City shops and restaurants want short deliveries made without a van or a rider. A fleet operator needs a six-wheeled sidewalk delivery robot that carries meals and groceries among pedestrians. It drives itself by day and night, in rain and road spray, over uneven paving and down kerbs. It must notice people on every side, show passers-by that it is alert, and keep the goods locked up until the customer arrives. The load bay opens and shuts by itself, with children's hands nearby. Anyone must be able to stop the robot by hand, and it must then stay put on a hill. Depot staff change its battery between shifts.

| Target | Value |
|---|---|
| Yearly volume | 100 |
| Payload | 20 kg |
| Bay | at least 50 litres; six flat boxes 350 mm square and 45 mm high |
| Top speed | 8 km/h |
| Shift on one charge | 8 h, 30 km |
| Length, width | at most 950 mm, 750 mm |
| Highest point, to be seen over car bonnets | 1.0 to 1.3 m |
| Clearance under the body between the wheels, laden | at least 100 mm |
| Empty mass | at most 80 kg |
| Steepest slope, also held without power | 1 in 5 |
| Kerb to drop off at a crawl, laden | 100 mm |
| Emergency stop from top speed, level | within 1.5 m |
| Force of the closing bay on a hand | at most 100 N |
| Depot charger | 42 V, 5 A |
| Parts and assembly | at most €15,000 each |
| Tooling, whole product | at most €60,000 |

---

**What a hill and a shift ask**

At the mass limit the laden robot weighs 100 kg, or 164 N a wheel. A slope of 1 in 5 pulls it back with 100 × 9.81 × 0.196 = 192 N. With some 30 N of rolling drag, each of six driven wheels of 100 mm radius must give 3.7 N m.

The shift is mostly standing load: 128 W for computer, sensors and other electronics, 8 W of losses and an estimated 28 W to roll. That is 164 W, or 1,312 Wh in 8 h.

**Turning without steering**

Steered corner wheels would spare the tyres, but cost four more actuators, pivots and moving leads per robot. I turn by driving the two sides at different speeds. On the spot, the four end wheels scrub sideways: 0.7 × 164 N × 4 × 0.27 m = 124 N m. Six wheels at half a track of 301 mm supply that with 7 N m each. The motors give 6 N m continuously and 18 N m at peak, so such turns must be short.

**Motor and brake inside the wheel**

Geared motors in the body could be smaller, but six shafts would have to leave a sealed housing and follow the suspension. I choose direct-drive hub motors, bought as frameless parts: a stator of 123 mm in a magnet ring of 136 mm.

The rim and cover are turned aluminium 6061-T6. Their 6203 bearings stand on both sides of the tyre's middle. The solid rubber tyre, 200 x 54 mm, cannot puncture.

A 420 stainless axle carries each wheel from inside only, so the outside stays plain. Its 16 mm stub has an 8 mm bore for the leads and a flat for the clamp. At the carrier's face, 35 mm from the tyre's middle, 164 N stresses it to about 17 MPa. The 115 N of sideways scrub at the road, on a lever of 100 mm, adds about 35 MPa.

A spring-applied brake of 5 N m sits in each stator hub. Six give 300 N at the road and five give 250 N, so one may fail on the steepest slope.

**Six tyres on uneven paving**

With six separate springs, a bump unloads the neighbouring wheels. I let the middle and rear wheels share a rocking bogie with 15° each way, and give each front wheel its own spring. Links with coil springs would need more pivots in the spray. A leaf of 50 x 4 mm is link and spring in one.

A kerb drop could overbend the leaf. Its clamps therefore have soles curved to 600 mm, on to which it rolls. Bending then stops at 206,000 × 4 / (2 × 600) = 687 MPa; the wheel's twist brings the total to an estimated 790 MPa. Rubber buffers limit the travel.

Hangers and rockers are milled from 6061 plate, which suits 200 of each a year without tools. The bogies rock on plated steel pins in acetal bushes.

**A dry pan below the goods**

Battery, wheel drivers and power board lie in a folded pan of 3 mm aluminium 5052, which keeps the weight low. Steel doublers of 8 mm back its side walls where the suspension bolts on. A 2 mm deck closes it on a foam gasket. The drivers press thermal pads on to the floor, so the pan is the heat sink.

Ten cells in series match the 42 V charger. Seven in parallel give 7 × 5.8 Ah × 36 V = 1,460 Wh. A battery drawer at the rear would be quicker to change, but needs a large door in a wall that the wheels spray. I lift the pack out through a hatch in the bay's floor. The price is that the bay must be empty and four screws undone. A small backup battery keeps the logic alive meanwhile.

**Shells on a small tooling budget**

Injection moulds for shells half a metre across would eat the tooling money at 100 sets a year, and hand-laid fibreglass costs hours per robot. I thermoform the skins in 3.5 mm ASA and the bay tub in 3 mm ABS, then trim them and paint the skins. The shapes need draft and generous radii. Small skin parts with camera seats, and the bonded lugs, are sintered PA12, which needs no tools. Only hub caps and tyres, at 600 a year, get closed moulds.

Three galvanised bulkheads and a 6 mm top plate carry the upper body, so the shells need not.

**A lid among fingers**

A self-locking actuator turns the lid through 80° by a 45 mm crank; a servo-driven claw locks it. Closing is limited to 100 N at the crank, or 4.5 N m, to which the lid's weight adds. Near the hinge that could pinch hard, so a soft strip that switches at 15 N lines the front edge and the front of both sides. Open, the lid meets stop pins, so a push that would open it further spares the actuator.

**Seeing and being seen**

One lidar stands on a steel mast above the roof. Five fisheye cameras, a telephoto camera, two radars and nine ultrasonic sensors are to cover the rest. An LED panel shows eyes, and a flag on a thin glass-fibre rod supplies the height without weight.

**Leads that move**

Each wheel has one 6 mm cable. It leaves through the axle, loops beside the pan to let the wheel move, and ends in a sealed plug on the pan's side. The lid's safety lead crosses on the hinge axis, where it only twists. Four leads rise from the pan through a grommet.

A lead in the wrong socket could disable a stop button or the lid's soft strip. Their plugs, and those that carry the stop signal on to the drivers, are therefore keyed to enter no other kind of socket. The other plugs are partly alike and carry labels.

**Building and mending it**

The suspension goes on the bare pan, then the wheels, boards and deck. Bulkheads, side panels, top plate and tub follow, then battery, lid and tail. Turret and nose are built on the bench and follow; the flag comes last.

Four clamp screws and a plug release a wheel. With the nose off, fuses, contactor and power board lift out under a service cover. For the wheel drivers the whole body must come off the pan, which I accept because it keeps the pan's seal simple.

**Check against the brief**

- Volume of 100: met; general machines, forming tools and two closed moulds are enough.
- Payload of 20 kg: to be tested; flat boxes rest on the hatch and its printed frame, and the tub stands on four posts and two foam beds.
- Bay: met. The floor is 444 x 403 mm and the hatch lies 274 mm below the rim, against 270 mm of boxes. Tub and lid dome hold nearly 60 litres.
- Speed: met; 1,275° a second on a 100 mm radius is 8 km/h.
- Shift: not shown. The sum takes nine tenths of a new pack, but 30 N over 30 km already needs 31 W, not 28 W, and hills, turns, cold and ageing are left out. They must be added; if the pack then falls short, it must grow. Driven at top speed without a pause, it lasts an estimated 6.8 h.
- Length and width: met, about 850 mm, and 670 mm over the hub caps.
- Highest point: met, 1,152 mm.
- Clearance: met only under the pan, about 115 mm laden. Missed beside it, where the motor leads hang at 85 to 97 mm and the axle clamps at 80 mm. Both follow the axles, so before release the tyres must grow to 2 × (100 + 20 + 5) = 250 mm, with 5 mm for squash and wear, which asks a quarter more torque, unless the buyer accepts 80 mm beside the wheels. At full swing the front and middle axles come within 258 mm of each other, which would leave 8 mm between such tyres. Still to be worked out is whether the mass limit and the brakes allow them, as they nearly use up both reserves.
- Mass: to be tested. 70 kg is planned; the pieces may add up to 74 kg, and to some 79 kg if larger tyres bring an estimated 6 × 0.9 kg more rubber; the first robot must be weighed.
- Slope: met by calculation; climbing takes 3.7 of each motor's 6 N m, and 300 N of braking holds against 192 N. Tyres of 250 mm make that 4.6 N m and 240 N; with one brake failed only 200 N is left, which must be tested on the slope.
- Kerb drop: to be tested. The leaf's fatigue margin is thin, an estimated 550 MPa against 600 MPa. Hitting a kerb at speed is not covered; that blow, and the drop's load on the axle stub, must be worked out before release.
- Emergency stop: 300 N on 100 kg gives 0.8 m plus reaction time, and 240 N on the larger tyres 1.0 m; to be tested.
- Closing force: aimed at 80 N; to be tested.
- Charger: met; the pack charges through a diode, to just under 42 V.
- Rain: gaskets, drains and sealed plugs are provided; to be tested.
- Stop by hand: open. One button on the tail and one on the face, beside the eyes, are wired in series, so either drops the brakes. With the tail's alone, someone in front would have to go round to reach it. But they sit only 452 and 420 mm above the ground, where ISO 13850 advises at least 600 mm; as the roof ends at 586 mm, they must move up to the turret, unless the buyer accepts this.
- People on every side: not shown. No ultrasonic sensor faces sideways, so the blind spots beside the wheels must be mapped.
- Locked goods: the claw holds the lid, but the pull that its glued striker block stands must be worked out and tested.
- Cost and tooling: not costed, which must come before any order. Side-to-side steering, thermoformed shells, printed small parts and folded sheet serve both aims.

One more weak spot remains. The tub's floor corners may form thin and must be measured on the first shots. The model still has the 200 mm tyres.

design.py (build123d, millimetres) builds the pieces and their assembly, and ends with product, the parts list, where each made piece names the folder of its shop programs. Its other words: bodies: what moves as one, the first standing still; joins: how the copies of a body hold; joints: a tree, each at 0 in the pose drawn; stops: copies that meet at the end of a range; loops: pins that close a linkage; rolls: how it runs on the floor; cables: drawn only; order: each copy with the way it comes from, and how far; show: about six seconds of the product at work; along: threaded on before the wire is fixed; bends: pressed aside as the other moves; carries: the load of its use; yearly: how many are made in a year; spec: the ratings, loads, sizes and flows of such a product; drives: what moves each axis; tools: tool points with their payload. Part 1 of 5:

FILE: design.py
import functools
import math

from build123d import *

# Six-wheeled sidewalk delivery robot. The nose points to -y, the robot's left is +x.
# Its leaves are drawn straight; under its own weight it sits 3 lower in front and 1 behind

X, Y, Z = Vector(1, 0, 0), Vector(0, 1, 0), Vector(0, 0, 1)
SIDES = (-1, 1)  # right, left
CLEAR = {3: 3.4, 4: 4.5, 5: 5.5, 6: 6.6, 8: 9}
PILOT = {3: 2.5, 4: 3.3, 5: 4.2, 6: 5, 8: 6.8}
PITCH = {3: 0.5, 4: 0.7, 5: 0.8, 6: 1, 8: 1.25}
CLINCH_HOLE, STANDOFF_HOLE, TAPPING_PILOT, INSERT_L, BOND = 5.4, 4.2, 2.3, 8, 0.1
PRESS = 0.02  # seats for pins and bearings are this much under size

# ---- Axes
TYRE_D, TYRE_W = 200, 54
AXLE_Z, HALF_TRACK = TYRE_D / 2, 301
AXLES_Y = FRONT_Y, MIDDLE_Y, REAR_Y = -274, 0, 266
BOGIE_Y, PIVOT_Z, BOGIE_SWING = (MIDDLE_Y + REAR_Y) / 2, 165, 15
FLEX_Y, FRONT_SWING = -140, 13  # the front leaf bends about this line, 30 mm each way at the wheel
HINGE_Y, HINGE_Z, LID_SWING = -95, 560, 80

WALL, GAP, SEALANT = 3.5, 1, 0.2  # what sits on the outside of a shell lies on a film of sealant
SILL_Z, WAIST_Z, ROOF_Z = 195, 258, 586
HALF_W, CHEEK_X = 258, 251
NOSE_Y, NOSE_BOW, NOSE_R = -414, 42, 70
TAIL_Y, TAIL_BOW, TAIL_R, TAIL_SEAM_X = 434, 36, 80, 190  # the tail's bow and seams
LEAN, TUCK_R, SHOULDER_R = 1, 92, 46
PEAK_Y, BROW_R, BACK_R, CROWN_R = -20, 1330, 4000, 4500
SEAM_Y, LID_Y, LID_GAP, SEAM_TAPE = -126, -45, 3, 1.5
STRIP_Z, STRIP_H = 495, 12
LID_Z = STRIP_Z + STRIP_H + GAP
CREASE_Y, CREASE_Z, CREASE_X, CREASE_RAMP = -70, 258, 253, 10
SADDLE_EDGE = [(96, -374), (112, -268), (215, -252), (270, -200)]  # its front edge from above, middle to shoulder
SADDLE_R, NECK_HOLE = 22, (76, 130, -278)  # the hole under the turret: width, length and y
INSERT = [(SEAM_Y + 20, LID_Z + 12), (-219, LID_Z + 12), (-176, 416), (SEAM_Y + 20, 416)]  # the dark insert's notch, y and z
SLOT, SLOT_R = [(-148, 267), (-340, 270), (-350, 238), (-164, 235)], 9  # the radar's dark slot, y and z
SIDE_CAMERA_Y, SIDE_CAMERA_Z, INSERT_BACK_X, RADOME_BACK_X = -150, 484, 242, 232

# ---- Face
FACE_W, FACE_H, FACE_Z, FACE_R, FACE_GAP = 414, 208, 374, 36, 2.5
FRAME_T, FRAME_LAP = 2.5, 9
EYE_X, EYE_Z, PIXEL, EYE_STEPS = 66, 376, 9.5, 4
PIXEL_D, PIXEL_H, PIXEL_WEB = 9.3, 0.7, 0.5
MATRIX, MATRIX_DRIVER = (24 * PIXEL, 12 * PIXEL), (100, 40)  # the LED panel, and the driver on its back
FACE_CAMERA_Z, HOOD_W = 455, 26
FACE_SONAR_X, FACE_SONAR_Z, COLLAR_D, COLLAR_HOLE = 167, 305, 46, 23
FACE_STOP_AT, STOP_HOLE = (160, 420), 22.3  # the stop button beside the eyes, x and z
SONAR_D, SONAR_HOLE, LENS_D, LENS_HOLE, EAR_X = 18, 18.2, 14, 14.5, 15

# ---- Turret
LIDAR_Y, LIDAR_Z, LIDAR_TILT, LIDAR_D, LIDAR_H = -299, 704, 3, 92, 74
LIDAR_SCREWS = [(x, y) for x in (-21, 21) for y in (-18, 6)]
HEAD = [(548, -299, 58, 76), (590, -298, 64, 79), (630, -297, 66, 80), (666, -297, 66, 79), (685, -297, 65, 75), (698, -298, 59, 64), (709, -299, 47, 48)]  # z, y, half width, half length
JAW = [(-200, 655), (-268, 650), (-302, 626), (-338, 580), (-360, 560), (-400, 556)]  # the head's lower edge, y and z
POD_Y, POD_Z, POD_D, POD_SEAM_X, POD_END_X, POD_BORE, POD_RING = -232, 607, 74, 114, 151, 68, 24
NECK = [(0, -354, 474, 653), (22, -348, 479, 652), (44, -327, 499, 648), (62, -294, 540, 645), (78, -273, 566, 644), (96, -269, 570, 644), (POD_SEAM_X, -269, 570, 644)]  # x, front y, z from, z to
FLARE_AT, FLARE_TILT, FLARE = (0, -275, 561), 11, [(-6, 84, 99), (0, 73, 87), (6, 64, 78), (15, 55, 70), (26, 46, 62)]  # the blend into the saddle: height, half width, half length
FLARE_EDGE, TURRET_WALL, TURRET_DECK = (70, 89), 2, 5
LIDAR_GASKET, GASKET_T, GASKET_GROOVE = (70, 78), 3, 2  # foam gaskets are squeezed by a third
EYELET_Z, EYELET_FLOOR_Y, EYELET_FLOOR, EYELET_MOUTH = 622, -354, (24, 56, 10), (48, 88, 20)
MAST_T, MAST_W, MAST_Y, MAST_FOOT, MAST_FLANGE, MAST_TOE_X = 4, 60, -274, 34, 34, 54
GNSS_W, GNSS_T = 35, 6

# ---- Flag
FLAG_X, FLAG_Y, FLAG_Z, FLAG_HUB_D, FLAG_HUB_X = -273, -42, 453, 58, -286
ROD_D, FLAG_T, FLAG_FOOT_L = 5, 10, 88
FLAG = [(-11, 976), (7, 976), (46, 1036), (46, 1152), (28, 1152), (-11, 1116)]  # y from the rod, and z

# ---- Hub motor: (diameter, z) from the tyre's middle outward
RIM_D, RING_D, BEARING_D, AXLE_D, BEARING_W = 152, 136, 40, 17, 12  # 6203
RIM_IN, WEB_IN, WEB_OUT, BOSS_OUT, BOSS_D = -17.5, 16, 20, 31, 50
COVER_D, COVER_OUT, COVER_IN, SPIGOT_END, COVER_END, COVER_BOSS_D, SEAL_D, SEAL_W = 158, -21, -16.5, -12, -33.5, 54, 28, 4
O_RING_Z, O_GROOVE_D, O_GROOVE_W = -14.9, 132.8, 2.6
STACK, STATOR_D, YOKE_D, STATOR_BORE, SLOTS, MAGNETS, AIR_GAP, COIL_END = 20, 123, 90, 84, 27, 30, 0.5, 12.5
STUB_D, STUB_END, STUB_SHOULDER, FLAT, LEAD_BORE, LEAD_Z, LEAD_D = 16, -75, -35, 6.5, 8, 10, 6
KNURL_D, HUB_IN, HUB_WEB, HUB_END, HUB_BACK, END_FLOAT = 22, -10, 4.5, 5.5, 7.5, 1
BRAKE_D, BRAKE_BORE, BRAKE_L, BRAKE_SCREW_R, DISC_D, DISC_Z, DISC_T = 80, 34, 20, 28, 75, -12.5, 3.4
DOG_D, DOG_FLATS, DOG_END, DOG_LEAD_IN, DISC_PLAY = 50, 46, -9.5, 0.8, 0.3  # the cover's collar with four flats, on which the brake's disc floats
COVER_SCREWS = [(72 * math.cos(k * math.pi / 3), 72 * math.sin(k * math.pi / 3)) for k in range(6)]
CAP_RING_D, CAP_RING_Z = 47, 27  # the O-ring that the hub cap is pushed over
HALL_SLOTS, HALL_R, HALL_BODY, LEG_PITCH = (6, 9, 12), 60.2, (1.5, 4, 3.2), 1.27  # TO-92S; three slots are 240 electrical degrees
CAP_D, CAP_Z, CAP_WALL, GROOVES = 130, 24, 2.2, 44

# ---- Suspension
LEAF_W, LEAF_T, LEAF_X, LEAF_Z, BOGIE_LEAF_Z, BLOCK_W = 50, 4, 246, 135, 123, 40  # the bogie's leaf and caps lie lower than the front's, and so stay 12 under the deck at full swing
LEAF_TOP, BOGIE_LEAF_TOP, LEAF_TAPER = LEAF_Z + LEAF_T, BOGIE_LEAF_Z + LEAF_T, (92, 112)
# Past 92 N m a leaf rolls on to the curved sole of its hanger, shoe or rocker, and a front leaf meets its buffer. That holds the bending to 690 MPa, and to 790 with the wheel's twist:
# a laden drop off a 100 mm kerb equals 550 MPa fully reversed, and the ground and shot-peened leaf endures about 600
WRAP_R, HANGER_NOSE_Y, SHOE_NOSE_Y, SHOE_T, ROCKER_ARM = 600, -184, -204, 18, 56
HANGER_WRAP, SHOE_WRAP, ROCKER_WRAP = 7, 8.5, 2.6
CARRIER_END, CARRIER_SOLE, CLAMP_T, CLAMP_BORE, LEAF_SCREW_Y, CAP_SEAT = 44, -5.5, 14, 8.5, 29, 43.5
CLAMP_SCREWS = [(x, y) for x in (-10, 10) for y in (-17, 17)]
LEAF_SCREWS = [(x, LEAF_SCREW_Y) for x in (-10, 10)]
PLATE_L, PLATE_T, PLATE_SCREWS = 48, 6, [(x, y) for x in (-10, 10) for y in (-16, 16)]
DOWEL_D, DOWEL_L, DOWEL_HOLE = 8, 12, 10.5
FIN_T, FIN_Y, FIN_W, FIN_EAVES, FIN_TIP, FRONT_CLAMP_Y = 12, -143, 94, 176, 232, -82
HANGER_SCREWS = [(-160, 168), (-122, 168), (-80, 168)]
PIN_D, BUSH_D, BUSH_FLANGE, PIN_BOSS_D, PIN_FLATS, PIN_COLLAR = 20, 24, 1.5, 36, 30, 4  # flats for a 30 mm spanner
STOP_D, STOP_H, STOP_REACH, STOP_SQUEEZE, FRONT_STOP_Y, FRONT_STOP_GAP = 25, 15, 77, 2, -230, 11
BRACKET_W, BRACKET_H, BRACKET_T, BRACKET_L = 60, 40, 8, 36  # angle 60 x 40 x 8
BRACKET_SCREWS = [(28, z) for z in (-9, 9)]

# ---- Pan and frame
PAN_T, PAN_X, PAN_Z, PAN_LIP_X, DECK_Z, DECK_T = 3, 204, 122, 224, 192, 2
FLOOR_Z, DECK_TOP, SPACER_T, SPACER_D = PAN_Z + PAN_T, DECK_Z + DECK_T, 2, 9
RIM_Z = DECK_Z - SPACER_T  # the pan's lips and end walls all end here, in the gasket
PAN_FRONT_Y, PAN_FRONT_RAKE, PAN_REAR_Y, PAN_REAR_RAKE = -284, 70, 278, 46
DOUBLER_T, DOUBLER_Y, DOUBLER_Z = 8, (-252, 264), (130, 184)
PORTS_Y, PORT_Z, BOOT_OUT, BOOT_L = (-197, 18, 248), 168, 20, 22  # the motors' sockets and plugs, above the leaves
LIP_X, BODY_SCREWS_Y, LOW_LUGS_Y, HIGH_LUGS_Y, NOSE_FOOT_Y = 216, (-40, 108, 320), (0, 290), (50, 250), -290
PAN_SONARS_X, PAN_CAMERA_X, PAN_SENSOR_UP = (-150, 0, 150), 70, 36
KEY_X, INLET_X, PANEL_FITTING_D, PANEL_FITTING_UP = -150, -110, 19, 42  # in the pan's rear wall
DRAINS, DRAIN_D = [(0, -268), (130, 262)], 8
TOP_Z, TOP_T, HIGH_LUG_X, TOP_INSET = 493, 6, 242, 8.8
BULK_T, BULK_FLANGE, BULK_NUT = 2, 24, 15
MAIN_Y, MAIN_X, MAIN_NUTS_X = -39, 205, (-145, 0, 145)
FORE_Y, FORE_X, FORE_NUTS_X = -361, 148, (-110, 110)
AFT_Y, AFT_X, AFT_NUTS_X = 395, 110, (-90, 90)
CHIN_SCREWS, BROW_SCREWS = [(-55, -372), (55, -372)], [(-158, -340), (158, -340)]
TAIL_BARS_Z, TAIL_SCREW_X, TAIL_SONARS_X, TAIL_SONAR_Z, STOP_AT = (285, 415), 80, (-150, -50, 50, 150), 325, (140, 452)
TAIL_SCREWS, TAIL_SEAT_Y = [(s * TAIL_SCREW_X, z) for z in TAIL_BARS_Z for s in SIDES], 421
LAMP_X, LAMP_Z, LAMP_D = 150, 385, 19
GROMMET_AT, GROMMET_SIZE, GROMMET_BORES = (-150, -210), (24, 76), {"camera": (-24, 3), "computer": (-8, 4), "backup": (8, 4.5), "trunk": (24, 7)}  # y and diameter of each lead
SERVICE_W, SERVICE_L, SERVICE_Y, SERVICE_LAP, SERVICE_T = 368, 88, -104, 18, 3  # the deck's opening: power board, fuse box, contactor and dump resistor lift straight out through it
SERVICE_SCREWS = [(x, SERVICE_Y + s * (SERVICE_L / 2 + 12)) for s in SIDES for x in (-180, 20, 180)]
VENT, VENTS_X, INLET_Y, OUTLET_Y = (42, 11), (-69, -23, 23, 69), -325, 360  # cooling slots in the deck, ahead of the pan and behind it
GUTTER_Y, GUTTER_END_Z, GUTTER_T, GUTTER_DEPTH = (-56, -42), 518, 1.5, 12

# ---- Bay and lid
BAY_W, BAY_Y0, BAY_Y1, BAY_R, BAY_FLOOR, BAY_DRAFT, TUB_T = 456, -30, 385, 40, 217, 1.2, 3
BAY_Y, BAY_TOP = (BAY_Y0 + BAY_Y1) / 2, TOP_Z + TOP_T + TUB_T
TUB_SCREWS = [(x, y) for x in (-185, 185) for y in (20, 335)]
PLINTH_Z, PLINTH_SLOPE, BAY_DRAINS = BAY_FLOOR + 5, 30, [(-110, 360), (110, 360)]  # the hatch stands above the floor, which drains to the road behind the pan
BED_X, BED_W, COAMING_T, COAMING_FLANGE = 156, 44, 3, 9
STRIP_W, SEAL_T, SEAL_SQUEEZE, LINER_T, DOME_Z = 8, 10, 2.7, 3.7, 552
LINER_Z = BAY_TOP + SEAL_T - SEAL_SQUEEZE
SHAFT_D, ARM_T, ARM_X, POST_X, CRANK_X, NECK_R = 12, 10, 165.3, 154, 125, (57, 68)
ARM_SCREWS, POST_SCREW_Y = [(y, 569) for y in (-12, 14, 40)], 14
LID_STOP_R, LID_STOP_ANGLE, LID_STOP_D, HORN_W, ARM_PIN_ANGLE = 40, 266, 10, 12, 45  # a push of 100 N on the open lid's edge puts 690 N on each stop pin, and none on the actuator
EDGE_W, EDGE_END_Y, EDGE_FOOT_W, EDGE_FOOT_T = 6, 40, 14, 1.5
LID_SWITCH_X, LID_SWITCH, LID_MAGNET = 25, (6, 16), (8, 4)  # diameter and length
CRANK_R, CRANK_ANGLE, RAM_FOOT_Y, RAM_FOOT_Z, RAM_PIN, RAM_PIN_L = 45, 175, -68, 350, 6, 12
RAM_EYE, RAM_X = RAM_PIN_L - 0.4, CRANK_X - ARM_T / 2 - RAM_PIN_L / 2
STRIKER_Y, CLAW_X, CLAW_T, CLAW_SWING, LATCH_PLAY = 406, -48, 4, 13, 1.5
CLAW_Z = TOP_Z - CLAW_T - 0.5
SERVO_SCREWS, SERVO_EAR_T = [(CLAW_X + x, CLAW_Z - 21) for x in (-37, 17)], 3
COWL_SCREWS = [(-50, -114), (50, -114)]

# ---- Battery and electronics
CASE_W, CASE_H, CASE_L, CASE_T, BATTERY_Y, FRONT_CAP, REAR_CAP, CAP_SPIGOT = 190, 80, 242, 2, 137, 18, 6, 7
CELL_D, CELL_H, CELL_PITCH, SERIES, PARALLEL, CELLS_X = 21.2, 70.4, 22.5, 10, 7, -12.1
STRIP_T, INSULATOR_T, CELL_PAD_T = 0.3, 0.8, 2.5
PACK_Y0, PACK_Y1 = BATTERY_Y - CASE_L / 2 - FRONT_CAP, BATTERY_Y + CASE_L / 2 + REAR_CAP
PACK_Y, SOCKET_W, SOCKET_H = (PACK_Y0 + PACK_Y1) / 2, 50, 20
CASE_SCREWS, HANDLE_SCREWS = ([(s * x, end * (CASE_L / 2 - 3.5)) for end in SIDES for s in SIDES] for x in (55, 6))
HANDLE_T, BMS_T = 2, 14
BMS_X = CASE_W / 2 - CASE_T - BMS_T / 2
GUIDE_SCREWS, SOCKET_SCREWS = [(s * (CASE_W / 2 + 10), -8) for s in SIDES], [(x, PACK_Y0 + 8) for x in (-19, 19)]
HATCH_W, HATCH_L, HATCH_T, HATCH_LAP = CASE_W + 8, PACK_Y1 - PACK_Y0 + 6, 4, (19, 8)  # the opening, and how far the plate laps its sides and ends
HATCH_Z, RIBS_Y, RIB_W, RIB_WALL, RIB_L = PLINTH_Z + SPACER_T, (PACK_Y - 95, PACK_Y + 95), 15, 1.5, HATCH_W - 4
HATCH_SCREWS, PAD_X, PAD_W, PAD_L, PAD_T = [(s * (HATCH_W / 2 + 12), y) for s in SIDES for y in RIBS_Y], 55, 10, 60, 6
BOARD_T, BOARD_Z = 1.6, 130
DRIVER_W, DRIVER_L, DRIVER_X, DRIVERS_Y = 64, 110, 134, (-193, 75, 192)
FET_ROW, DRIVER_PLUGS = -5, {"supply": (-38, -24), "phases": (10, -24), "hall": (32, 27), "bus": (-36, 27)}
PHASE_PITCH, BRIDGE_PITCH = 10, 24
BRIDGES_X = [DRIVER_PLUGS["phases"][0] + k * BRIDGE_PITCH for k in (-1, 0, 1)]
# Screws between the half bridges, and among the diodes, hold the boards flat on their thermal pads
DRIVER_HOLES = [*((x * (DRIVER_L / 2 - 4.5), y * (DRIVER_W / 2 - 4.5)) for x in SIDES for y in SIDES), *((x + BRIDGE_PITCH / 2, FET_ROW) for x in BRIDGES_X[:2])]
THERMAL_PAD, THERMAL_PAD_T = (18, 14), 6  # squeezed by a sixth, to the 5 under the boards
POWER_W, POWER_L, DIODE_ROW, DIODES_X = 200, 84, 18, (-46, -31, -9, 16.5)
POWER_HOLES = [*((x * (POWER_W / 2 - 5), y * (POWER_L / 2 - 5)) for x in (-1, 0, 1) for y in SIDES), (sum(DIODES_X[1:3]) / 2, DIODE_ROW)]
POWER_PLUGS = {"key": (-58, 34), "backup": (-40, 34), "pack": (-11.5, 34), "inlet": (14, 34), "pack bus": (32, 34), "bus": (56, 32), "dump": (-76, 31),
               **{f"driver {3 * j + k + 1}": (s * 94, 14 * k - 26) for j, s in enumerate(SIDES) for k in range(3)},
               "computer": (-62, -35), "trunk": (-36, -35), "contactor": (-14, -36), "right bus": (11, -36), "left bus": (23, -36), **{f"sonar {k + 3}": (36 + 12 * k, -36) for k in range(3)}}
BODY_W, BODY_H, BODY_X, BODY_Z, BODY_STANDOFF = 160, 80, -70, 415, 8
BODY_HOLES = [(x * (BODY_W / 2 - 5), y * (BODY_H / 2 - 5)) for x in (-1, 0, 1) for y in SIDES]
BODY_PLUGS = {**{f"sonar {k}": (x, 34) for k, x in zip((1, 6, 7, 2, 8, 9), (-63, -51, -39, -27, -15, 12))}, "strip": (24, 34), "lamp 1": (35, 34), "lamp 2": (46, 34), "fan": (60, 34),
              "trunk": (-54, -32), "computer": (-30, -34), "panel": (-15, -32), "stop": (14, -32), "nose stop": (14, -12), "latch": (30, -34), "actuator": (52, -32), "lid position": (72, -18), "lid switch": (72, 8), "sensing edge": (-70, 6)}
SENSOR_PLUG_H, LOAD_PLUG_H = 5.5, 9.8  # mated heights: JST ZH for the lid's sensors, JST XH for latch servo and LED panel
CONTACTOR_AT, FUSE_AT, RESISTOR_AT, GEAR_EAR = (145, -114), (145, -77), (-145, -90), 30
COMPUTER_Y, COMPUTER_L, COMPUTER_H, COOLING_FIN, COMPUTER_SCREWS = -242, 150, 46, 24, [(x, y) for x in (-110, 110) for y in (-50, 50)]
COMPUTER_SOCKETS = {name: (20 * k - 70, z) for z, row in ((15, ("radar 1", "supply", "camera 5", "camera 4", "can", "speaker", "panel", "radar 2")),
                                                          (35, ("camera 2", "gnss 1", "tele", "lidar", "lte", "camera 1", "gnss 2", "camera 3"))) for k, name in enumerate(row)}
DUCT_X, DUCT_T, DUCT_FRONT_Y, DUCT_SCREWS = 96, 2, -333, [(-106, -326), (106, -326)]
FAN_W, FAN_H, FAN_Y, FAN_Z, FAN_SCREWS = 80, 25, -212, 282, [(x * 35.75, y * 35.75) for x in SIDES for y in SIDES]
BACKUP, BACKUP_X, BACKUP_Z, STRAP_T, STRAP_EAR = (140, 40, 70), -70, 300, 1.5, 86
PANEL_Y = NOSE_Y + 16  # the back of the LED panel's driver
SPEAKER_Z, SPEAKER_SCREWS = 232, [(-34, 0), (34, 0)]
SOUND_SLOT, SOUND_SLOTS = (20, 5), [(x, FORE_Y - ahead) for x in range(-36, 37, 24) for ahead in (8, 16)]  # in the deck, ahead of the speaker


# ================================================================ helpers
def polar(r, angle):
    return r * math.cos(math.radians(angle)), r * math.sin(math.radians(angle))


def tan(angle):
    return math.tan(math.radians(angle))


def at(point, way=Z, x_dir=None):
    """A place whose z points the given way."""
    return Location(Plane(Vector(point), x_dir=x_dir, z_dir=way))


def slab(x=(-400, 400), y=(-600, 600), z=(0, 900)):
    """A box given by its limits."""
    return Solid.make_box(abs(x[1] - x[0]), abs(y[1] - y[0]), abs(z[1] - z[0]), Plane((min(x), min(y), min(z))))


def about(middle, size):
    return middle - size / 2, middle + size / 2


def rod(point, way, d, length):
    return Solid.make_cylinder(d / 2, length, Plane(Vector(point), z_dir=way))


def holes(points, way, d, depth):
    """Holes in the part that is being built."""
    add([rod(p, way, d, depth) for p in points], mode=Mode.SUBTRACT)


def tapped(points, way, size, depth):
    """Blind tapped holes, drilled three pitches deeper."""
    holes(points, way, size, depth)
    holes(points, way, PILOT[size], depth + 3 * PITCH[size])


def countersunk(points, size, depth):
    """Holes down through the part for ISO 10642 screws."""
    holes(points, -Z, CLEAR[size], depth)
    add([Solid.make_cone(1.12 * size, 0.5 * size, 0.62 * size, Plane(Vector(p), z_dir=-Z)) for p in points], mode=Mode.SUBTRACT)


def on_z(points, z):
    return [(x, y, z) for x, y in points]


def on_x(points, x):
    return [(x, y, z) for y, z in points]


def on_y(points, y):
    return [(x, y, z) for x, z in points]


def outline(points, radius=0, plane=Plane.XY):
    """A polygon with round corners; radius is one for all, or one for each."""
    radii = radius if isinstance(radius, (list, tuple)) else [radius] * len(points)
    face = Face(Wire.make_polygon([(*p, 0) for p in points]))
    for point, r in zip(points, radii):
        if r:
            face = face.fillet_2d(r, [face.vertices().sort_by_distance((*point, 0))[0]])
    return plane * (face if face.normal_at().Z > 0 else -face)


def rounded(width, height, radius, centre=(0, 0), plane=Plane.XY):
    (x0, x1), (y0, y1) = about(centre[0], width), about(centre[1], height)
    return outline([(x0, y0), (x1, y0), (x1, y1), (x0, y1)], radius, plane)


def lathe_section(points):
    """Half a section from (diameter, z); a third value is the radius of an arc to that point."""
    with BuildSketch(Plane.XZ) as section:
        with BuildLine():
            for a, b in zip(points, [*points[1:], points[0]]):
                RadiusArc((a[0] / 2, a[1]), (b[0] / 2, b[1]), b[2]) if len(b) > 2 else Line((a[0] / 2, a[1]), (b[0] / 2, b[1]))
        make_face()
    return section.sketch


def turned(points):
    with BuildPart() as piece:
        revolve(lathe_section(points), Axis.Z)
    return piece.part


def bent(path, t, plane):
    """The section of a sheet t thick along a middle line; the inner radius of each bend is t."""
    path = [Vector(p) for p in path]
    ways = [(b - a).normalized() for a, b in zip(path, path[1:])]
    flanks = []
    for side in SIDES:
        flank = []
        for point, before, after in zip(path, [ways[0], *ways], [*ways, ways[-1]]):
            corner = point + Z.cross(before + after) * (side * t / 2 / (1 + before.dot(after)))
            turn = before.cross(after).Z * side
            flank.append(((corner.X, corner.Y), 0 if abs(turn) < 1e-9 else t if turn > 0 else 2 * t))
        flanks += flank[::side]
    return outline([p for p, _ in flanks], [r for _, r in flanks], plane)


def handed(part, side):
    """The left piece as it is, the right one mirrored."""
    with BuildPart() as piece:
        add(part) if side > 0 else mirror(part, Plane.YZ)
    return piece.part


# ================================================================ skin
@functools.cache
def plan(inset=0.0):
    """The body's outline at its waist."""
    nose, kink, tail = NOSE_Y + NOSE_BOW, SEAM_Y + 36, TAIL_Y - TAIL_BOW
    with BuildSketch() as shape:
        with BuildLine():
            ThreePointArc((-CHEEK_X, nose), (0, NOSE_Y), (CHEEK_X, nose))
            ThreePointArc((HALF_W, tail), (0, TAIL_Y), (-HALF_W, tail))
            for s in SIDES:
                Polyline((s * CHEEK_X, nose), (s * HALF_W, kink), (s * HALF_W, tail))
        make_face()
        for y, r in ((nose, NOSE_R), (tail, TAIL_R), (kink, 2000)):
            fillet([v for v in shape.vertices() if abs(v.Y - y) < 0.01], r)
        if inset:
            offset(amount=-inset)
    return shape.sketch.face()


@functools.cache
def walls(inset=0.0):
    """The upright walls, which lean in from the waist."""
    return Solid.extrude_taper(plan(inset).moved(Pos(0, 0, WAIST_Z)), (0, 0, 400), LEAN)


@functools.cache
def roof(inset=0.0):
    """All that lies under the crowned roof."""
    top, brow, back = ROOF_Z - inset, BROW_R - inset, BACK_R - inset
    axis = Axis((0, 0, ROOF_Z - CROWN_R), Y)
    with BuildSketch(Plane.YZ) as side:
        with BuildLine():
            front = CenterArc((PEAK_Y, top - brow), brow, 90, 19) @ 1
            rear = CenterArc((PEAK_Y, top - back), back, 90, -7) @ 1
            Polyline(front, (front.X, 100), (rear.X, 100), rear)
        make_face()
    return Solid.revolve(side.sketch.face().rotate(axis, -5), 10, axis)


@functools.cache
def hull(inset=0.0):
    """The whole body as one solid, inset under its skin. It runs on below the sill, where the panels are trimmed."""
    with BuildPart() as body:
        add(walls(inset))
        add(roof(inset), mode=Mode.INTERSECT)
        top = [f for f in body.faces() if f.normal_at().Z > 0.5]
        fillet([e for e in body.edges() if sum(e in f.edges() for f in top) == 1], SHOULDER_R - inset)
        tuck = [polar(TUCK_R - inset, angle) for angle in range(0, 61, 10)]
        loft([plan(TUCK_R - out).moved(Pos(0, 0, WAIST_Z - down)) for out, down in tuck])
    return body.part.solid()


def room(way):
    """The room inside the skin, less a bond line on the side that faces the given way."""
    return hull(WALL).moved(Pos(-way * BOND))


@functools.cache
def skin_at(x, z, end):
    """The place on the nose (-1) or tail (1) at that x and z, with its z along the normal."""
    hits = [hit for face in walls().faces() for hit in face.find_intersection_points(Axis((x, 0, z), Y))]
    point, normal = max(hits, key=lambda hit: hit[0].Y * end)
    return Plane(point, x_dir=Z.cross(normal), z_dir=normal)


def shell(*limits, inner=None, outer=None):
    """What lies of the skin within the limits."""
    with BuildPart() as piece:
        add(outer or hull())
        for limit in limits:
            add(limit, mode=Mode.INTERSECT)
        add(inner or hull(WALL), mode=Mode.SUBTRACT)
    return piece.part


def saddle_plan(grow=0.0):
    edge = [*((-x, y) for x, y in SADDLE_EDGE[::-1]), *SADDLE_EDGE]
    face = outline([(edge[0][0], -90), *edge, (edge[-1][0], -90)], [0, 0, *[SADDLE_R] * 6, 0, 0])
    return Face(face.outer_wire().offset_2d(grow)).moved(Pos(0, 0, LID_Z - grow)) if grow else face.moved(Pos(0, 0, LID_Z))


def face_plan(grow=0.0):
    return rounded(FACE_W + 2 * grow, FACE_H + 2 * grow, FACE_R + grow, (0, FACE_Z), Plane.XZ.offset(330))


def cheek_plan(points, radius, grow=0.0):
    face = outline(points, radius)
    return Plane.YZ.offset(200) * (Face(face.outer_wire().offset_2d(grow)) if grow else face)


def insert_plan(grow=0.0):
    return cheek_plan(INSERT, [0, 0, 9, 0], grow)


def slot_plan(grow=0.0):
    return cheek_plan(SLOT, SLOT_R, grow)


def neck_hole():
    return rounded(*NECK_HOLE[:2], 30, (0, NECK_HOLE[2]), Plane.XY.offset(LID_Z))


def make_nose():
    with BuildPart() as nose:
        add(shell(slab(y=(-600, SEAM_Y), z=(SILL_Z, 900))))
        extrude(face_plan(), 100, dir=-Y, mode=Mode.SUBTRACT)
        extrude(saddle_plan(GAP), 100, dir=Z, mode=Mode.SUBTRACT)
        for window in (insert_plan(), slot_plan()):
            cutter = Solid.extrude(window, X * 70)
            add([cutter, cutter.mirror(Plane.YZ)], mode=Mode.SUBTRACT)
    return nose.part


def make_saddle():
    with BuildPart() as saddle:
        add(shell(slab(y=(-600, SEAM_Y)), Solid.extrude(saddle_plan(), Z * 100)))
        extrude(neck_hole(), 100, dir=Z, mode=Mode.SUBTRACT)
    return saddle.part


def make_cowl():
    """The fixed cover over the lid's hinge."""
    return shell(slab(y=(SEAM_Y + GAP, LID_Y - LID_GAP / 2), z=(LID_Z, 900)))


def make_saddle_seal():
    """Foam tape on the saddle's front edge, squeezed by a third in the gap to the nose."""
    with BuildPart() as seal:
        add(shell(Solid.extrude(saddle_plan(SEAM_TAPE), Z * 100), slab(y=(-600, SEAM_Y), z=(LID_Z, 900)), outer=hull(0.8)))
        extrude(saddle_plan().moved(Pos(0, 0, -1)), 100, dir=Z, mode=Mode.SUBTRACT)
    return seal.part


def make_cowl_seal():
    """The same on its rear edge."""
    return shell(slab(y=(SEAM_Y, SEAM_Y + SEAM_TAPE), z=(LID_Z, 900)), outer=hull(0.8), inner=hull(4.8))


def make_gutter():
    """A rubber channel under the cowl's edge. What falls through the lid's gap runs to its ends, and down inside the side panels"""
    (front, back), above = GUTTER_Y, (GUTTER_END_Z, 900)
    with BuildPart() as gutter:
        add(shell(slab(y=(front - 6, back), z=above), outer=hull(WALL + BOND), inner=hull(GUTTER_DEPTH)))
        add(hull(WALL + 2.5) & slab(y=(-100, front)), mode=Mode.SUBTRACT)
        add(slab(y=(front + GUTTER_T, back - GUTTER_T)) - hull(GUTTER_DEPTH - GUTTER_T), mode=Mode.SUBTRACT)
        add(slab(y=(back - 2 * GUTTER_T, 0)) - hull(WALL + 2.5), mode=Mode.SUBTRACT)
    return gutter.part


def edge_band(width):
    """A band across the lid's front, and a little way back along its sides."""
    front = LID_Y + LID_GAP / 2
    corners = [(front, LID_Z), (EDGE_END_Y, LID_Z), (EDGE_END_Y, LID_Z + width), (front + width, LID_Z + width), (front + width, 900), (front, 900)]
    return Solid.extrude(outline(corners, plane=Plane.YZ.offset(-300)), X * 600)


def make_lid():
    return shell(slab(y=(LID_Y + LID_GAP / 2, 600), z=(LID_Z, 900)) - edge_band(EDGE_W))


def make_sensing_edge():
    """A soft switch strip, flush with the skin, wherever the lid's rim is so near the hinge that it could press with 80 N. Its foot is stuck inside the lid"""
    with BuildPart() as edge:
        add(shell(edge_band(EDGE_FOOT_W), slab(z=(LID_Z + EDGE_W, 900)), outer=hull(WALL), inner=hull(WALL + EDGE_FOOT_T)))
        add(shell(edge_band(EDGE_W)))
    return edge.part


@functools.cache
def flank(inset=0.0):
    """The hull with the long shallow dent low in its left side."""
    slope = math.degrees(math.atan((HALF_W - CREASE_X) / CREASE_RAMP))
    edge = inset * tan(slope / 2)
    sections = [rounded(600 + 2 * grow, 200 + 2 * grow, 22 + grow, (CREASE_Y + 300, CREASE_Z - 100), Plane.YZ.offset(CREASE_X - inset + rise))
                for rise in (0, 10) for grow in [edge + rise / tan(slope)]]
    with BuildPart() as body:
        add(hull(inset))
        loft(sections, ruled=True, mode=Mode.SUBTRACT)
    return body.part


FLAG_SEAT = Plane((-HALF_W + (FLAG_Z - WAIST_Z) * tan(LEAN), FLAG_Y, FLAG_Z), x_dir=Y, z_dir=(-1, 0, tan(LEAN)))
FLAG_SCREWS = [(-15, 0), (15, 0)]


@functools.cache
def make_left_panel():
    return shell(slab((TAIL_SEAM_X, 300), (SEAM_Y + GAP, 600), (SILL_Z, STRIP_Z)), outer=flank(), inner=flank(WALL))


def make_right_panel():
    with BuildPart() as panel:
        mirror(make_left_panel(), Plane.YZ)
        holes([FLAG_SEAT.from_local_coords((x, y, 1)) for x, y in FLAG_SCREWS], -FLAG_SEAT.z_dir, CLEAR[4], 6)
    return panel.part


def tail_openings():
    """Place and diameter of each hole in the tail"""
    return [*((skin_at(x, TAIL_SONAR_Z, 1), SONAR_HOLE) for x in TAIL_SONARS_X), *((skin_at(s * LAMP_X, LAMP_Z, 1), LAMP_D + 0.2) for s in SIDES),
            (skin_at(*STOP_AT, 1), STOP_HOLE), *((Plane(skin_at(x, z, 1).origin, z_dir=Y), LENS_HOLE if x == 0 else 9) for x, z in [(0, TAIL_BARS_Z[1]), *TAIL_SCREWS])]


def make_tail_panel():
    with BuildPart() as panel:
        add(shell(slab(about(0, 2 * (TAIL_SEAM_X - GAP)), (300, 600), (SILL_Z, STRIP_Z))))
        for place, d in tail_openings():
            holes([place.origin + place.z_dir * 2], -place.z_dir, d, 8)
    return panel.part


def make_light_strip():
    """A length of flat LED strip, as it lies on the panels' top edge."""
    return shell(slab(y=(SEAM_Y + GAP, 600), z=(STRIP_Z + BOND, STRIP_Z + STRIP_H)), outer=walls(), inner=walls(WALL))


# ================================================================ face and cheeks
def display_plan(size=MATRIX, grow=0.0):
    return rounded(size[0] + 2 * grow, size[1] + 2 * grow, 5 + grow, (0, EYE_Z), Plane.XZ.offset(-PANEL_Y))


def frame_openings():
    """For the display's driver, the camera's hood, the sonars and the stop button's nut."""
    plane = Plane.XZ.offset(330)
    return [display_plan(MATRIX_DRIVER, 2), rounded(48, 28, 4, (0, FACE_CAMERA_Z), plane), *(Face(Wire.make_circle(16, plane)).moved(Pos(x, 0, z)) for x, z in (*((s * (FACE_SONAR_X - 2), FACE_SONAR_Z) for s in SIDES), (FACE_STOP_AT[0] - 2, FACE_STOP_AT[1])))]


def hood_plan(grow=0.0):
    return rounded(HOOD_W + 2 * grow, HOOD_W + 2 * grow, 5 + grow, (0, FACE_CAMERA_Z), Plane.XZ.offset(380))


def make_face_window():
    with BuildPart() as window:
        add(shell(Solid.extrude(face_plan(-FACE_GAP), -Y * 100), outer=walls(), inner=walls(WALL)))
        extrude([hood_plan(), display_plan(grow=SEALANT)], 50, dir=-Y, mode=Mode.SUBTRACT)
        for x, z, d in (*((s * FACE_SONAR_X, FACE_SONAR_Z, COLLAR_HOLE) for s in SIDES), (*FACE_STOP_AT, STOP_HOLE)):
            place = skin_at(x, z, -1)
            holes([place.origin + place.z_dir * 2], -place.z_dir, d, 8)
    return window.part


def make_face_frame():
    """Bonded behind nose, window and LED panel, it closes their seams; it shows as the black line round the window."""
    with BuildPart() as frame:
        add(shell(Solid.extrude(face_plan(FRAME_LAP), -Y * 100), outer=walls(WALL + SEALANT), inner=walls(WALL + SEALANT + FRAME_T)))
        extrude(frame_openings(), 100, dir=-Y, mode=Mode.SUBTRACT)
    return frame.part


HOOD_SEAT_Y = NOSE_Y + 17


def make_camera_hood():
    with BuildPart() as hood:
        add(slab((-20, 20), (NOSE_Y, HOOD_SEAT_Y), about(FACE_CAMERA_Z, 24)))
        add(walls(WALL + BOND), mode=Mode.INTERSECT)
        extrude(hood_plan(-BOND).moved(Pos(0, HOOD_SEAT_Y + 380 - 9.5, 0)), 4.5, dir=-Y)
        loft([rounded(w, w, r, (0, FACE_CAMERA_Z), Plane.XZ.offset(-HOOD_SEAT_Y + out)) for w, r, out in ((16, 3, 9), (23.5, 4, 14.5))], mode=Mode.SUBTRACT)
        holes([(0, HOOD_SEAT_Y, FACE_CAMERA_Z)], -Y, LENS_HOLE, 15)
        holes([(s * EAR_X, HOOD_SEAT_Y, FACE_CAMERA_Z) for s in SIDES], -Y, TAPPING_PILOT, 8)
    return hood.part


def make_sonar_collar():
    with BuildPart() as collar:
        revolve(lathe_section([(SONAR_HOLE, -8), (COLLAR_HOLE - 0.2, -8), (COLLAR_HOLE - 0.2, 0), (COLLAR_D, 0), (COLLAR_D, 1), (36, 4, -9), (24, 1.5), (SONAR_HOLE, 1.5)]), Axis.Z)
    return collar.part


@functools.cache
def camera_insert():
    with BuildPart() as piece:
        extrude(insert_plan(8), 70, dir=X)  # the flange that is bonded behind the nose
        add(room(X), mode=Mode.INTERSECT)
        add(hull() & Solid.extrude(insert_plan(-0.5), X * 70))
        add(slab((INSERT_BACK_X, 300), (-600, SEAM_Y), (0, LID_Z - GAP / 2)), mode=Mode.INTERSECT)
        add(slab((INSERT_BACK_X, INSERT_BACK_X + 7), (SEAM_Y - 5, SEAM_Y + 14), (425, 460)))  # a tongue behind the side panel
        holes([(INSERT_BACK_X, SIDE_CAMERA_Y, SIDE_CAMERA_Z)], X, LENS_HOLE, 20)
        holes([(INSERT_BACK_X, SIDE_CAMERA_Y, SIDE_CAMERA_Z + s * EAR_X) for s in SIDES], X, TAPPING_PILOT, 8)
    return piece.part


def make_left_insert():
    return handed(camera_insert(), 1)


def make_right_insert():
    return handed(camera_insert(), -1)


RADAR_Y, RADAR_Z, RADAR_EAR = -195, 254, 33


@functools.cache
def radome():
    """The dark cover in the cheek. The radar sits behind it, and its foot holds the nose to the deck."""
    with BuildPart() as piece:
        extrude(slot_plan(6), 70, dir=X)
        add(slab((200, RADOME_BACK_X)), mode=Mode.SUBTRACT)
        add(slab((LIP_X - 8, 260), about(NOSE_FOOT_Y - 4, 24), (DECK_TOP, SILL_Z + 42)))
        add(room(X), mode=Mode.INTERSECT)
        add(hull() & Solid.extrude(slot_plan(-0.4), X * 70) & slab((RADOME_BACK_X, 300)))
        add(slab((200, RADOME_BACK_X - 6), z=(DECK_TOP + 14, 300)), mode=Mode.SUBTRACT)
        add(slab((200, RADOME_BACK_X + 14), about(RADAR_Y, 54), about(RADAR_Z, 22)), mode=Mode.SUBTRACT)
        add(room(X) & Solid.extrude(slot_plan(-3), X * 70) & slab(y=(NOSE_FOOT_Y + 11, RADAR_Y - RADAR_EAR - 8)), mode=Mode.SUBTRACT)
        holes([(RADOME_BACK_X, RADAR_Y + s * RADAR_EAR, RADAR_Z) for s in SIDES], X, TAPPING_PILOT, 9)
        holes([(LIP_X, NOSE_FOOT_Y, DECK_TOP)], Z, 5, INSERT_L + 2)
    return piece.part


def make_left_radome():
    return handed(radome(), 1)


def make_right_radome():
    return handed(radome(), -1)


# ================================================================ bonded lugs
def make_low_lug():
    with BuildPart() as lug:
        extrude(outline([(LIP_X - 7, DECK_TOP), (250, DECK_TOP), (250, 222), (236, 222), (LIP_X + 6, DECK_TOP + 4), (LIP_X - 7, DECK_TOP + 4)], plane=Plane.XZ), 18, both=True)
        add(room(X), mode=Mode.INTERSECT)
        holes([(LIP_X, 0, DECK_TOP)], Z, CLEAR[4], 4)
    return lug.part


def make_high_lug():
    with BuildPart() as lug:
        extrude(outline([(HIGH_LUG_X - 6, TOP_Z), (HIGH_LUG_X - 6, TOP_Z - 13), (247, TOP_Z - 26), (260, TOP_Z - 26), (260, TOP_Z)], plane=Plane.XZ), 18, both=True)
        add(room(X), mode=Mode.INTERSECT)
        holes([(HIGH_LUG_X, 0, TOP_Z)], -Z, 5, INSERT_L + 2)
    return lug.part


def make_chin_bar():
    """Notched over the sound slots."""
    with BuildPart() as bar:
        add(slab((-75, 75), (NOSE_Y, FORE_Y - 4), (DECK_TOP, DECK_TOP + 16)))
        add(room(-Y), mode=Mode.INTERSECT)
        extrude(rounded(93, 38, 3, (0, FORE_Y)), 400, mode=Mode.SUBTRACT)
        holes(on_z(CHIN_SCREWS, DECK_TOP), Z, 5, INSERT_L + 4)
    return bar.part


def make_brow_bar():
    """Bonded under the nose's roof on both sides of the saddle's tongue, and screwed to the top plate."""
    (x, y), base = BROW_SCREWS[1], TOP_Z + TOP_T
    with BuildPart() as bar:
        add(slab(about(0, 2 * x + 22), about(y, 20), (base, ROOF_Z)))
        add(room(Z), mode=Mode.INTERSECT)
        extrude(rounded(2 * x - 44, 100, 16, (0, base + 58), Plane.XZ), 400, mode=Mode.SUBTRACT)
        holes(on_z(BROW_SCREWS, base), Z, 5, INSERT_L + 2)
    return bar.part


def tail_bar(z):
    front = AFT_Y + BULK_T / 2
    with BuildPart() as bar:
        add(slab(about(0, 2 * TAIL_SCREW_X + 20), (front, TAIL_Y), about(z, 26)))
        add(room(Y), mode=Mode.INTERSECT)
        add(slab(about(0, 2 * TAIL_SCREW_X - 20), (front, TAIL_CAMERA_Y)), mode=Mode.SUBTRACT)
        holes([(s * TAIL_SCREW_X, front, z) for s in SIDES], Y, CLEAR[4], 40)
        holes([(s * TAIL_SCREW_X, TAIL_SEAT_Y, z) for s in SIDES], Y, 8.5, 15)
    return bar.part


TAIL_CAMERA_Y = TAIL_Y - 16


def make_lower_tail_bar():
    return tail_bar(TAIL_BARS_Z[0])


def make_upper_tail_bar():
    z = TAIL_BARS_Z[1]
    with BuildPart() as bar:
        add(tail_bar(z))
        holes([(0, TAIL_CAMERA_Y, z)], Y, LENS_HOLE, 15)
        holes([(s * EAR_X, TAIL_CAMERA_Y, z) for s in SIDES], Y, TAPPING_PILOT, 8)
    return bar.part


def make_cowl_bridge():
    (x, y), base = COWL_SCREWS[1], TOP_Z + TOP_T
    with BuildPart() as bridge:
        add(slab(about(0, 2 * x + 20), about(y, 16), (base, ROOF_Z)))
        add(room(Z), mode=Mode.INTERSECT)
        extrude(rounded(2 * x - 20, 140, 14, (0, base), Plane.XZ), 200, both=True, mode=Mode.SUBTRACT)
        holes(on_z(COWL_SCREWS, base), Z, 5, INSERT_L + 2)
    return bridge.part


# ================================================================ turret and flag
LIDAR_SEAT = Plane((0, LIDAR_Y, LIDAR_Z), x_dir=X, z_dir=(0, *polar(1, 90 + LIDAR_TILT)))
POD_SCREW_X, TELE_Y = POD_SEAM_X - 5, MAST_Y - MAST_T / 2


def ellipse(plane, a, b):
    return Face(Wire([Edge.make_ellipse(a, b, plane)]))


def head(inset):
    with BuildSketch(Plane.YZ) as jaw:
        with BuildLine():
            Spline([(y - inset, z + inset) for y, z in JAW])
            Polyline((JAW[-1][0] - inset, JAW[-1][1] + inset), (-420, 500), (-190, 500), (JAW[0][0] - inset, JAW[0][1] + inset))
        make_face()
    with BuildPart() as body:
        loft([ellipse(Plane((0, y, z - inset * (z > 680)), x_dir=Y), b - inset, a - inset) for z, y, a, b in HEAD])
        extrude(jaw.sketch, 100, both=True, mode=Mode.SUBTRACT)
        split(bisect_by=LIDAR_SEAT.offset(-TURRET_DECK if inset else 0), keep=Keep.BOTTOM)
        if not inset:
            fillet(max(body.faces().filter_by(GeomType.EXTRUSION), key=lambda f: f.area).edges(), 5)
            add(eyelet(0), mode=Mode.SUBTRACT)
            fillet([e for e in max(body.faces(), key=lambda f: f.area).edges() if eyelet(1).is_inside(e @ 0.5)], 3)
    return body.part

def neck(inset):
    """The cross barrel, which swells into the neck."""
    rear = POD_Y + POD_D / 2
    rows = [(s * x, *rest) for s, half in ((-1, NECK[:0:-1]), (1, NECK)) for x, *rest in half]
    with BuildPart() as body:
        loft([ellipse(Plane((x, (front + rear) / 2, (z0 + z1) / 2), x_dir=-Z, z_dir=X), (z1 - z0) / 2 - wall + 0.01, (rear - front) / 2 - wall)
              for x, front, z0, z1 in rows for wall in [inset * (1.8 if 30 < abs(x) < 70 else 1.3)]])
    return body.part


def flare():
    """It ends in an edge of 1.5 in place of running out to nothing"""
    foot = Plane(FLARE_AT, x_dir=Y.rotate(Axis.X, FLARE_TILT), z_dir=Z.rotate(Axis.X, FLARE_TILT))
    return Solid.make_loft([ellipse(foot.offset(height), b, a).outer_wire() for height, a, b in FLARE]) & Solid.extrude(ellipse(foot.offset(-10), *FLARE_EDGE[::-1]), foot.z_dir * 50)


def eyelet(grow):
    return Solid.make_loft([rounded(w + 2 * grow, h + 2 * grow, r + grow, (0, EYELET_Z), Plane.XZ.offset(-y)).outer_wire()
                            for (w, h, r), y in ((EYELET_FLOOR, EYELET_FLOOR_Y + grow), (EYELET_MOUTH, EYELET_FLOOR_Y - 28))], ruled=True)


def make_turret():
    with BuildPart() as hollow:
        add([head(TURRET_WALL), neck(TURRET_WALL), slab(about(0, MAST_W + 2), (LIDAR_Y - 20, MAST_Y + MAST_T / 2 + 1), (POD_Z, 670))])
        add([eyelet(TURRET_WALL), roof(-TURRET_WALL)], mode=Mode.SUBTRACT)
    with BuildPart() as turret:
        add([head(0), neck(0), flare()])
        add(roof(-SEALANT), mode=Mode.SUBTRACT)
        add(hollow.part, mode=Mode.SUBTRACT)
        add(Solid.extrude(neck_hole(), Z * 80) & roof(-TURRET_WALL - 2), mode=Mode.SUBTRACT)
        holes([(0, EYELET_FLOOR_Y - 1, EYELET_Z)], Y, 17, 6)
        holes([LIDAR_SEAT.from_local_coords((x, y, 1)) for x, y in LIDAR_SCREWS], -LIDAR_SEAT.z_dir, CLEAR[4], 8)
        holes([LIDAR_SEAT.from_local_coords((0, 0, 1))], -LIDAR_SEAT.z_dir, 20, 8)
        holes([(s * POD_SCREW_X, POD_Y, POD_Z) for s in SIDES], Y, 3.2, POD_D)
        add(LIDAR_SEAT * sleeve(LIDAR_GASKET[0] - 1, LIDAR_GASKET[1] + 1, -GASKET_GROOVE, 1), mode=Mode.SUBTRACT)
    return turret.part


POD_FLOOR = POD_END_X - POD_SEAM_X - 5


def make_pod_cap():
    """A fine groove rings its end. Two grooved rails hold the satellite antenna level."""
    length, mouth = POD_END_X - POD_SEAM_X, POD_FLOOR - GNSS_W
    rail = [(GNSS_W / 2 - 3, mouth), (GNSS_W / 2 + 3, mouth), (GNSS_W / 2 + 7, POD_FLOOR + 1), (GNSS_W / 2 - 3, POD_FLOOR + 1)]
    with BuildPart() as cap:
        revolve(lathe_section([(0, POD_FLOOR), (56, POD_FLOOR), (POD_BORE + 1, length - 12), (POD_BORE + 1, 5), (POD_BORE - 5, 2), (POD_BORE - 5, -10), (POD_BORE - 1, -10), (POD_BORE, -9.5), (POD_BORE, 0), (POD_D - 3, 0), (POD_D, 1.5),
                               (POD_D, POD_RING - 0.6), (POD_D - 1.2, POD_RING), (POD_D, POD_RING + 0.6), (POD_D, length - 11), (POD_D - 18, length - 2, -9), (50, length - 2), (46, length), (0, length)]), Axis.Z)
        add([Solid.extrude(outline([(s * x, z) for x, z in rail], plane=Plane.XZ.offset(GNSS_T / 2 + 2)), Y * (GNSS_T + 4)) for s in SIDES])
        add(slab((24, POD_BORE / 2 - 1), about(0, 9), (-10, 1)))  # the screw's boss
        add(slab(about(0, GNSS_W + 0.3), about(0, GNSS_T + 0.3), (mouth, POD_FLOOR)), mode=Mode.SUBTRACT)
        holes([(0, 0, POD_SCREW_X - POD_SEAM_X)], X, TAPPING_PILOT, POD_D)
    return cap.part


MAST_SCREWS = [(s * x, MAST_Y + y) for s in SIDES for x, y in ((18, MAST_FOOT - 10), (MAST_TOE_X - 9, 11 - MAST_FLANGE))]
TELE_SCREWS = [(-8, EYELET_Z), (8, EYELET_Z)]


def make_mast():
    """A channel with a heel and two toes on the top plate; it carries lidar and telephoto camera"""
    foot, under = TOP_Z + TOP_T + MAST_T / 2, LIDAR_SEAT.offset(-TURRET_DECK - MAST_T / 2)
    tip, side, front = under.from_local_coords((0, -27, 0)), (MAST_W - MAST_T) / 2, MAST_Y - MAST_FLANGE
    low, high = foot + 16, 656
    with BuildPart() as mast:
        extrude(bent([(MAST_Y + MAST_FOOT, foot), (MAST_Y, foot), (MAST_Y, tip.Z + (MAST_Y - tip.Y) * tan(LIDAR_TILT)), (tip.Y, tip.Z)], MAST_T, Plane.YZ), MAST_W / 2, both=True)
        add([slab((s * (MAST_W / 2 - 2 * MAST_T), s * MAST_W), z=(low - MAST_T, high + MAST_T)) for s in SIDES], mode=Mode.SUBTRACT)  # bend reliefs
        extrude(bent([(-side, front), (-side, MAST_Y), (side, MAST_Y), (side, front)], MAST_T, Plane.XY.offset(low)), high - low, dir=Z)
        extrude([bent([(s * side, low), (s * side, foot), (s * MAST_TOE_X, foot)], MAST_T, Plane.XZ.offset(-front)) for s in SIDES], 22, dir=Y)
        holes([under.from_local_coords((x, y, 3)) for x, y in LIDAR_SCREWS], -under.z_dir, CLEAR[4], 6)
        holes([under.from_local_coords((0, 0, 3))], -under.z_dir, 20, 6)
        holes(on_y(TELE_SCREWS, TELE_Y), Y, CLEAR[3], MAST_T)
        holes(on_z(MAST_SCREWS, TOP_Z + TOP_T), Z, CLINCH_HOLE, MAST_T)
    return mast.part


FLAG_FOOT_Z = FLAG_Z + FLAG_HUB_D / 2 - 1


def make_flag_hub():
    with BuildPart() as hub:
        add(rod((FLAG_HUB_X, FLAG_Y, FLAG_Z), X, FLAG_HUB_D, 40))
        fillet(hub.edges().sort_by(Axis.X)[0], 6)
        split(bisect_by=FLAG_SEAT.offset(SEALANT), keep=Keep.TOP)
        holes([(FLAG_X, FLAG_Y, FLAG_FOOT_Z)], Z, 15, 5)
        holes([(FLAG_X, FLAG_Y, FLAG_FOOT_Z)], -Z, 10.2, 22)
        holes([FLAG_SEAT.from_local_coords(p) for p in FLAG_SCREWS], FLAG_SEAT.z_dir, 5, INSERT_L + 2.5)
    return hub.part


FOOT_PROFILE = [(7, FLAG_FOOT_L), (10, 62), (21, 40), (21, 24, 22), (14, 4), (14, 0)]


def make_flag_foot():
    with BuildPart() as foot:
        revolve(lathe_section([(0, FLAG_FOOT_L), *FOOT_PROFILE, (10, 0), (10, -19.5), (9, -20), (0, -20)]), Axis.Z)
        holes([(0, 0, FLAG_FOOT_L)], -Z, ROD_D + 0.1, 30)
    return foot.part


def make_flag():
    with BuildPart() as flag:
        extrude(outline(FLAG, [6, 8, 12, 8, 10, 14], Plane.YZ), FLAG_T / 2, both=True)
        fillet(flag.faces().filter_by(Axis.X).edges(), 3)
        holes([(0, 0, FLAG[0][1])], Z, ROD_D + 0.2, 60)
    return flag.part


def make_flag_plate():
    with BuildPart() as plate:
        extrude(rounded(54, 40, 8), 2)
        holes(on_z(FLAG_SCREWS, 0), Z, CLEAR[4], 2)
    return plate.part


# ================================================================ hub motor
BEARING_OUT, BEARING_IN = WEB_IN + BEARING_W, COVER_IN - BEARING_W
RIM_BORES = [(RING_D + 2, RIM_IN), (RING_D, RIM_IN + 2), (RING_D, STACK / 2 + 1), (RING_D - 5, STACK / 2 + 1), (RING_D - 5, WEB_IN), (BEARING_D + 1, WEB_IN),
             (BEARING_D - PRESS, WEB_IN + 0.5), (BEARING_D - PRESS, BEARING_OUT), (34, BEARING_OUT), (34, BEARING_OUT + 0.5)]
RIM_BACK = [(BOSS_D - 2, BOSS_OUT), (BOSS_D, BOSS_OUT - 1), (BOSS_D, WEB_OUT), (RIM_D - 2, WEB_OUT), (RIM_D, WEB_OUT - 1)]


def make_rim():
    with BuildPart() as rim:
        revolve(lathe_section([*RIM_BORES, (0, RIM_BORES[-1][1]), (0, BOSS_OUT), *RIM_BACK, (RIM_D, RIM_IN)]), Axis.Z)
        tapped(on_z(COVER_SCREWS, RIM_IN), Z, 4, 11)
        add(sleeve(CAP_RING_D, BOSS_D + 2, *about(CAP_RING_Z, O_GROOVE_W)), mode=Mode.SUBTRACT)
    return rim.part


COVER_RECESS_D = RING_D - 10
COVER_BORES = [(BEARING_D + 1, COVER_IN), (BEARING_D - PRESS, COVER_IN - 0.5), (BEARING_D - PRESS, BEARING_IN), (34, BEARING_IN),
               (34, BEARING_IN - 0.5), (SEAL_D, BEARING_IN - 0.5), (SEAL_D, COVER_END)]
COVER_SPIGOT = [(RING_D - 1, SPIGOT_END), (RING_D - 0.06, SPIGOT_END - 0.8), (RING_D - 0.06, RIM_IN), (COVER_D, RIM_IN)]
COVER_BACK = [(COVER_BOSS_D - 3, COVER_END), (COVER_BOSS_D, COVER_END + 1.5), (COVER_BOSS_D, COVER_OUT), (COVER_D - 1, COVER_OUT), (COVER_D, COVER_OUT + 0.5)]
